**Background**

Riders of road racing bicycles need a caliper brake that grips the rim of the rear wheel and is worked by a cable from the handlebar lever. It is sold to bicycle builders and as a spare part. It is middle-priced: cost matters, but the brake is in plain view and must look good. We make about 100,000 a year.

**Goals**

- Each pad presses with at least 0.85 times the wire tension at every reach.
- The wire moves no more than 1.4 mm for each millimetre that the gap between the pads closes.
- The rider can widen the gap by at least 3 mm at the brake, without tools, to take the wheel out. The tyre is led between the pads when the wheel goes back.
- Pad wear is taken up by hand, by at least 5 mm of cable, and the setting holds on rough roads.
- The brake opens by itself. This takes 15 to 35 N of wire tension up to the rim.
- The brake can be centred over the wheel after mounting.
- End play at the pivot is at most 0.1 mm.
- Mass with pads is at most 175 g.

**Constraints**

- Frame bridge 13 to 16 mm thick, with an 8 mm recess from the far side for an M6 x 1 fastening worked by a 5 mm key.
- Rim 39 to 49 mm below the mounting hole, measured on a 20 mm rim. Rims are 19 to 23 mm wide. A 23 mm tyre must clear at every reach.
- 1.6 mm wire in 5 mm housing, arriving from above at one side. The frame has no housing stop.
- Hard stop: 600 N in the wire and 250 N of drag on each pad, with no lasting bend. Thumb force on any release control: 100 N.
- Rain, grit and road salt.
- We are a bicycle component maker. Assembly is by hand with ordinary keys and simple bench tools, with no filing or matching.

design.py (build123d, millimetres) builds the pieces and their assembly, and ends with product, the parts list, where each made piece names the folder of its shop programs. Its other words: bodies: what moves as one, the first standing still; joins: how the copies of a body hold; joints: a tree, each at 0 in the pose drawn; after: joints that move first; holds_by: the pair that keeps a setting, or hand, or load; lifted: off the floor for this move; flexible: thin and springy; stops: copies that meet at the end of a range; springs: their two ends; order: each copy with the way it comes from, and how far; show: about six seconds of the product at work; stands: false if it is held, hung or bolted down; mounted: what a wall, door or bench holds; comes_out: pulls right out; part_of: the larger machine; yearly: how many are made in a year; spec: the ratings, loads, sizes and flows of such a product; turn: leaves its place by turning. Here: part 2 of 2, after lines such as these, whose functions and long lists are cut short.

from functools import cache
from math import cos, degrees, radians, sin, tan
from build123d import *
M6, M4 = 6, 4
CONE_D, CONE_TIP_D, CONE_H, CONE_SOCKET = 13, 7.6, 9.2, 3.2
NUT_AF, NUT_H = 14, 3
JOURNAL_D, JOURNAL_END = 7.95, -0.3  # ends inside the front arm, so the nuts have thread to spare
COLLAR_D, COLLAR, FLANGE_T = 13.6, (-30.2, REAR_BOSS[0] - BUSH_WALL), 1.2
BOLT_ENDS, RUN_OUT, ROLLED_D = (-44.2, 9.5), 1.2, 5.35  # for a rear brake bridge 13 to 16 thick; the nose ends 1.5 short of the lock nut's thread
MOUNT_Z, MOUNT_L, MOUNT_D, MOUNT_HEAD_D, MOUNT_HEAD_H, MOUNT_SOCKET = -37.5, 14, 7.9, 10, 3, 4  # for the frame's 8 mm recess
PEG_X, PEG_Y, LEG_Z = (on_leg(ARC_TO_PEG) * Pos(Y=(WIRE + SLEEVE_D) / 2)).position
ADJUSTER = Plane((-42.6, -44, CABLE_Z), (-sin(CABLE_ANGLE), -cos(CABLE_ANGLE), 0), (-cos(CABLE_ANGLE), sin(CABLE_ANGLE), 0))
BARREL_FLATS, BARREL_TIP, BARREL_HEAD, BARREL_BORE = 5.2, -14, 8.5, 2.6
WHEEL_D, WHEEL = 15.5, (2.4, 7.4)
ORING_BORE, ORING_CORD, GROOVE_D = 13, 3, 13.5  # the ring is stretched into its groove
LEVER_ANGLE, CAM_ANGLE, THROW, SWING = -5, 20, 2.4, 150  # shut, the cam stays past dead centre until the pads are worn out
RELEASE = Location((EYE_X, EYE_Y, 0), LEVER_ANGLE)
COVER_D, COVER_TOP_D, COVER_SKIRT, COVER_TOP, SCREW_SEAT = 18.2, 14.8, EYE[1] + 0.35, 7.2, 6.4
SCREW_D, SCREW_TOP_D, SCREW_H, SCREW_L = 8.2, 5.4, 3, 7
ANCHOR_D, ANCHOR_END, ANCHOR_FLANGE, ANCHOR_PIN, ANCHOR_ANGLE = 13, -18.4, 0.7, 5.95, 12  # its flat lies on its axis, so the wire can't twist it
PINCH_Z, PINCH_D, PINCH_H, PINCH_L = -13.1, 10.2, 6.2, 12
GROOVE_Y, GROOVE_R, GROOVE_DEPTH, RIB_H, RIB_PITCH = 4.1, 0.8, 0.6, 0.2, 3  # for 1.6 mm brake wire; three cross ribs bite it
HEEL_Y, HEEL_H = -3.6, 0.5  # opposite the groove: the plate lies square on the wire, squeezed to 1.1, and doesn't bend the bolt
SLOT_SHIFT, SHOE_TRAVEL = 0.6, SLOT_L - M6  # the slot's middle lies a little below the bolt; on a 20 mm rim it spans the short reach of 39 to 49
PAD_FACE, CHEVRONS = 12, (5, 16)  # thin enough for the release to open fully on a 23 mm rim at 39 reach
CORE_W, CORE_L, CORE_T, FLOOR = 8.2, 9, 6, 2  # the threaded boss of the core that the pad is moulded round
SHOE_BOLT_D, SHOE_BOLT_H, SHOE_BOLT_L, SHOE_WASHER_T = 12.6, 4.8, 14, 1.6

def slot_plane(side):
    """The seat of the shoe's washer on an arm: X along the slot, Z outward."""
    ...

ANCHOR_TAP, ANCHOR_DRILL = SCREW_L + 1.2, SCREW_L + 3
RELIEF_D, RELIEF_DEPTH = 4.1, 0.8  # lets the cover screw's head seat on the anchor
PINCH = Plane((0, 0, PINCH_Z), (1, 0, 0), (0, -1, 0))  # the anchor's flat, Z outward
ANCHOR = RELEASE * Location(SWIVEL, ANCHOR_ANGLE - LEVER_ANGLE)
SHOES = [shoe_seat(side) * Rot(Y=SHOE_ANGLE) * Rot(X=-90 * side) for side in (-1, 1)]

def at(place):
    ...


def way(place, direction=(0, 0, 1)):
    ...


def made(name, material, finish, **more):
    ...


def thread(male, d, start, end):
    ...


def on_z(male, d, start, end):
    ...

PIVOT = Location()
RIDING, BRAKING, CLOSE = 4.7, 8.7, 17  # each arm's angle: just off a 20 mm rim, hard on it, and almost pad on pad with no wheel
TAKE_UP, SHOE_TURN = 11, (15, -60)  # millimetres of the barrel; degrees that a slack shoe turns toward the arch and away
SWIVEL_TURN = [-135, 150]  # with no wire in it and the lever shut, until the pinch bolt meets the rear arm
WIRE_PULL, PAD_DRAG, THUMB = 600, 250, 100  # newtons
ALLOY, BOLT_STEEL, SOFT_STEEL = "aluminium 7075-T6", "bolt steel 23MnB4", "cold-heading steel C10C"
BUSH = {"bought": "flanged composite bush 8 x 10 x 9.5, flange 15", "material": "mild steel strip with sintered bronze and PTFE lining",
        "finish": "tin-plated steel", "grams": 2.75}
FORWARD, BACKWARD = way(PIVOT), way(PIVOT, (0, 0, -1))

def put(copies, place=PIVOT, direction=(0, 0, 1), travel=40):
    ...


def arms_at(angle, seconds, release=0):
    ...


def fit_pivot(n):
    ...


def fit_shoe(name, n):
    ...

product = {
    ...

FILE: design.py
    "pieces": {
        **made("Centre bolt", BOLT_STEEL, "chrome", threads=[on_z(True, M6, BOLT_ENDS[0], COLLAR[0] - RUN_OUT),
                                                             on_z(True, M6, BOLT_ENDS[1], JOURNAL_END + RUN_OUT)]),
        **made("Return spring", "spring steel", "dark grey steel", flexible=True),  # patented wire, grade DH
        **made("Rear arm", ALLOY, "polished aluminium"),
        **made("Front arm", ALLOY, "polished aluminium"),
        **made("Spring peg", SOFT_STEEL, "zinc steel"),
        **made("Spring sleeve", "acetal (POM)", "black plastic"),
        **made("Thrust washer", "phosphor bronze", "bronze"),
        **made("Dust ring", "PA6", "black plastic"),
        **made("Adjusting nut", SOFT_STEEL, "chrome", threads=[on_z(False, M6, 0, NUT_H)]),
        **made("Lock nut", BOLT_STEEL, "chrome", threads=[on_z(False, M6, 0, CONE_H - CONE_SOCKET)]),
        **made("Plug", "rubber EPDM", "black rubber"),
        **made("Serrated washer", "sintered steel", "zinc steel"),
        **made("Mounting nut", BOLT_STEEL, "zinc steel", threads=[on_z(False, M6, 0, MOUNT_SOCKET - MOUNT_L)]),
        **made("Barrel", "brass C360", "chrome", threads=[on_z(True, M6, BARREL_TIP, WHEEL[1] - 1.5)]),
        **made("Adjuster nut", "aluminium A380", "polished aluminium", threads=[on_z(False, M6, 0, WHEEL[1])]),
        **made("Release lever", "steel DC01", "chrome"),
        **made("Release cam", "sintered steel", "blackened steel"),
        **made("Button", "PA6", "black plastic", set=True),
        **made("Cam cover", "PA6", "black plastic"),
        **made("Cable anchor", BOLT_STEEL, "chrome", threads=[on_z(False, M4, SCREW_SEAT - RELIEF_DEPTH, SCREW_SEAT - ANCHOR_TAP),
                                                              thread(False, M6, [0, 0, PINCH_Z], [0, ANCHOR_D / 2, PINCH_Z])]),
        **made("Cover screw", BOLT_STEEL, "chrome", threads=[on_z(True, M4, -SCREW_L, 0)]),
        **made("Clamp plate", "sintered steel", "zinc steel"),
        **made("Pinch bolt", BOLT_STEEL, "chrome", threads=[on_z(True, M6, -PINCH_L, 0)]),
        **made("Near holder", "aluminium A380", "#6d7775 paint"),
        **made("Far holder", "aluminium A380", "#6d7775 paint"),
        **made("Pad", "rubber EPDM", "black rubber"),  # a hard compound with friction fillers
        **made("Pad core", "sintered steel", "phosphated steel", threads=[on_z(False, M6, -FLOOR, -FLOOR - CORE_T)]),
        **made("Shoe bolt", BOLT_STEEL, "chrome", threads=[on_z(True, M6, -SHOE_BOLT_L, 0)]),
        "Pivot bush": BUSH,
        "Wave washer": {"bought": "wave spring washer 15.6 x 12.8 x 0.3, stainless, 45 N", "material": "stainless spring steel",
                        "finish": "stainless steel", "grams": 0.15, "flexible": True},
        "Grip ring": {"bought": f"ORING {ORING_BORE}x{ORING_CORD}", "finish": "black rubber"},
        "Shoe washer": {"bought": "ISO7089 M6", "finish": "chrome"},
    },
    "bodies": {
        "bolt": ["Centre bolt-1"],
        "rear arm": ["Rear arm-1", "Pivot bush-1", "Spring peg-1", "Spring sleeve-1"],
        "front arm": ["Front arm-1", "Pivot bush-2", "Spring peg-2", "Spring sleeve-2"],
        "near shoe": ["Near holder-1", "Pad-1", "Pad core-1", "Shoe washer-1", "Shoe bolt-1"],
        "far shoe": ["Far holder-1", "Pad-2", "Pad core-2", "Shoe washer-2", "Shoe bolt-2"],
        "lever": ["Release lever-1", "Release cam-1", "Button-1", "Cam cover-1", "Wave washer-1"],
        "anchor": ["Cable anchor-1", "Cover screw-1", "Clamp plate-1", "Pinch bolt-1"],
        "barrel": ["Barrel-1"],
        "adjuster": ["Adjuster nut-1", "Grip ring-1"],
    },
    "joins": [["Pivot bush-1", "Rear arm-1", "press"], ["Pivot bush-2", "Front arm-1", "press"], ["Spring peg-1", "Rear arm-1", "press"],
              ["Spring peg-2", "Front arm-1", "press"], ["Plug-1", "Lock nut-1", "press"], ["Button-1", "Release lever-1", "stake"],
              ["Pad-1", "Pad core-1", "overmould"], ["Pad-2", "Pad core-2", "overmould"]],
    "joints": [
        {"name": "near arm", "type": "hinge", "on": "bolt", "moves": "rear arm", "at": at(PIVOT), "axis": FORWARD, "range": [0, CLOSE], "lifted": True},
        {"name": "far arm", "type": "hinge", "on": "bolt", "moves": "front arm", "at": at(PIVOT), "axis": BACKWARD, "range": [0, CLOSE], "lifted": True},
        {"name": "release", "type": "hinge", "on": "front arm", "moves": "lever", "at": at(RELEASE), "axis": BACKWARD, "range": [0, SWING],
         "holds_by": ["Wave washer-1", "Front arm-1"]},
        {"name": "swivel", "type": "hinge", "on": "lever", "moves": "anchor", "at": at(ANCHOR), "axis": FORWARD, "range": SWIVEL_TURN,
         "holds_by": ["Cover screw-1", "Cam cover-1"]},
        {"name": "barrel lift", "type": "slide", "on": "rear arm", "moves": "barrel", "at": at(ADJUSTER.location), "axis": way(ADJUSTER.location),
         "range": [0, -BARREL_TIP], "comes_out": True},
        {"name": "take-up", "type": "screw", "on": "barrel", "moves": "adjuster", "at": at(ADJUSTER.location), "axis": way(ADJUSTER.location, (0, 0, -1)),
         "pitch": 1, "range": [0, 360 * TAKE_UP], "after": {"barrel lift": TAKE_UP + 1}},
        *[{"name": f"{name} reach", "type": "turn-slide", "on": arm, "moves": f"{name} shoe", "at": at(shoe), "axis": way(slot_plane(side).location, (1, 0, 0)),
           "about": way(shoe), "range": {"slide": [SLOT_SHIFT - SHOE_TRAVEL / 2, SLOT_SHIFT + SHOE_TRAVEL / 2], "turn": sorted(side * a for a in SHOE_TURN)},
           "holds_by": [f"Shoe washer-{n}", f"{arm.capitalize()}-1"], "lifted": True}
          for name, arm, shoe, n, side in zip(("near", "far"), ("rear arm", "front arm"), SHOES, (1, 2), (-1, 1))],
    ],
    "stops": [{"joint": "near arm", "at": 0, "between": ["Rear arm-1", "Front arm-1"]}, {"joint": "far arm", "at": 0, "between": ["Front arm-1", "Rear arm-1"]},
              *[{"joint": "release", "at": end, "between": ["Release lever-1", "Front arm-1"]} for end in (0, SWING)]],
    "springs": [{"copy": "Return spring-1", "from": ["rear arm", at(Pos(PEG_X, -PEG_Y, LEG_Z))], "to": ["front arm", at(Pos(PEG_X, PEG_Y, LEG_Z))]}],
    "order": [
        put("Centre bolt-1"), put("Return spring-1", direction=(0, 0, -1)),
        {"group": "rear", "steps": [
            put("Rear arm-1"), *fit_pivot(1), *fit_shoe("Near", 1),
            {"group": "adjuster", "steps": [put("Adjuster nut-1"), put("Grip ring-1", ADJUSTER.location), put("Barrel-1", ADJUSTER.location)]},
            put("@adjuster", ADJUSTER.location)]},
        put("@rear", travel=60),
        {"group": "front", "steps": [
            put("Front arm-1"), *fit_pivot(2), *fit_shoe("Far", 2),
            put("Release lever-1", direction=(0, 0, -1)), put("Button-1", RELEASE, (0, -1, 0)), put("Release cam-1"), put("Cable anchor-1", direction=(0, 0, -1)),
            put("Wave washer-1"), put("Cam cover-1"), put("Cover screw-1"), put("Clamp plate-1", ANCHOR * PINCH.location), put("Pinch bolt-1", ANCHOR * PINCH.location)]},
        put("@front", travel=60), put("Thrust washer-1"), put("Dust ring-1"), put("Adjusting nut-1"), put("Lock nut-1"), put("Plug-1"),
        put("Serrated washer-1", direction=(0, 0, -1)), put("Mounting nut-1", direction=(0, 0, -1)),
    ],
    "show": [arms_at(RIDING, 0.6), arms_at(BRAKING, 0.5), arms_at(RIDING, 0.5), arms_at(BRAKING, 0.5), arms_at(RIDING, 0.5),
             arms_at(RIDING - 2.3, 1.4, SWING), arms_at(RIDING, 1.4), arms_at(0, 0.6)],
    "spec": {"grams": 175, "mates": [["Centre bolt-1", "M6"]],
             "loads": [{"on": "Barrel-1", "newtons": WIRE_PULL, "way": way(ADJUSTER.location, (0, 0, -1)), "at": at(ADJUSTER.location * Pos(Z=WHEEL[1]))},
                       {"on": "Cable anchor-1", "newtons": WIRE_PULL, "way": way(ADJUSTER.location), "at": at(ANCHOR * PINCH.location * Pos(0, GROOVE_Y, HEEL_H))},
                       *[{"on": f"Pad-{n}", "newtons": PAD_DRAG, "way": BACKWARD, "at": at(shoe * Pos(Z=-PAD_FACE))} for n, shoe in enumerate(SHOES, 1)],
                       {"joint": "release", "newtons": THUMB}]},
    "stands": False, "mounted": ["Centre bolt-1"], "part_of": "road bicycle",
}
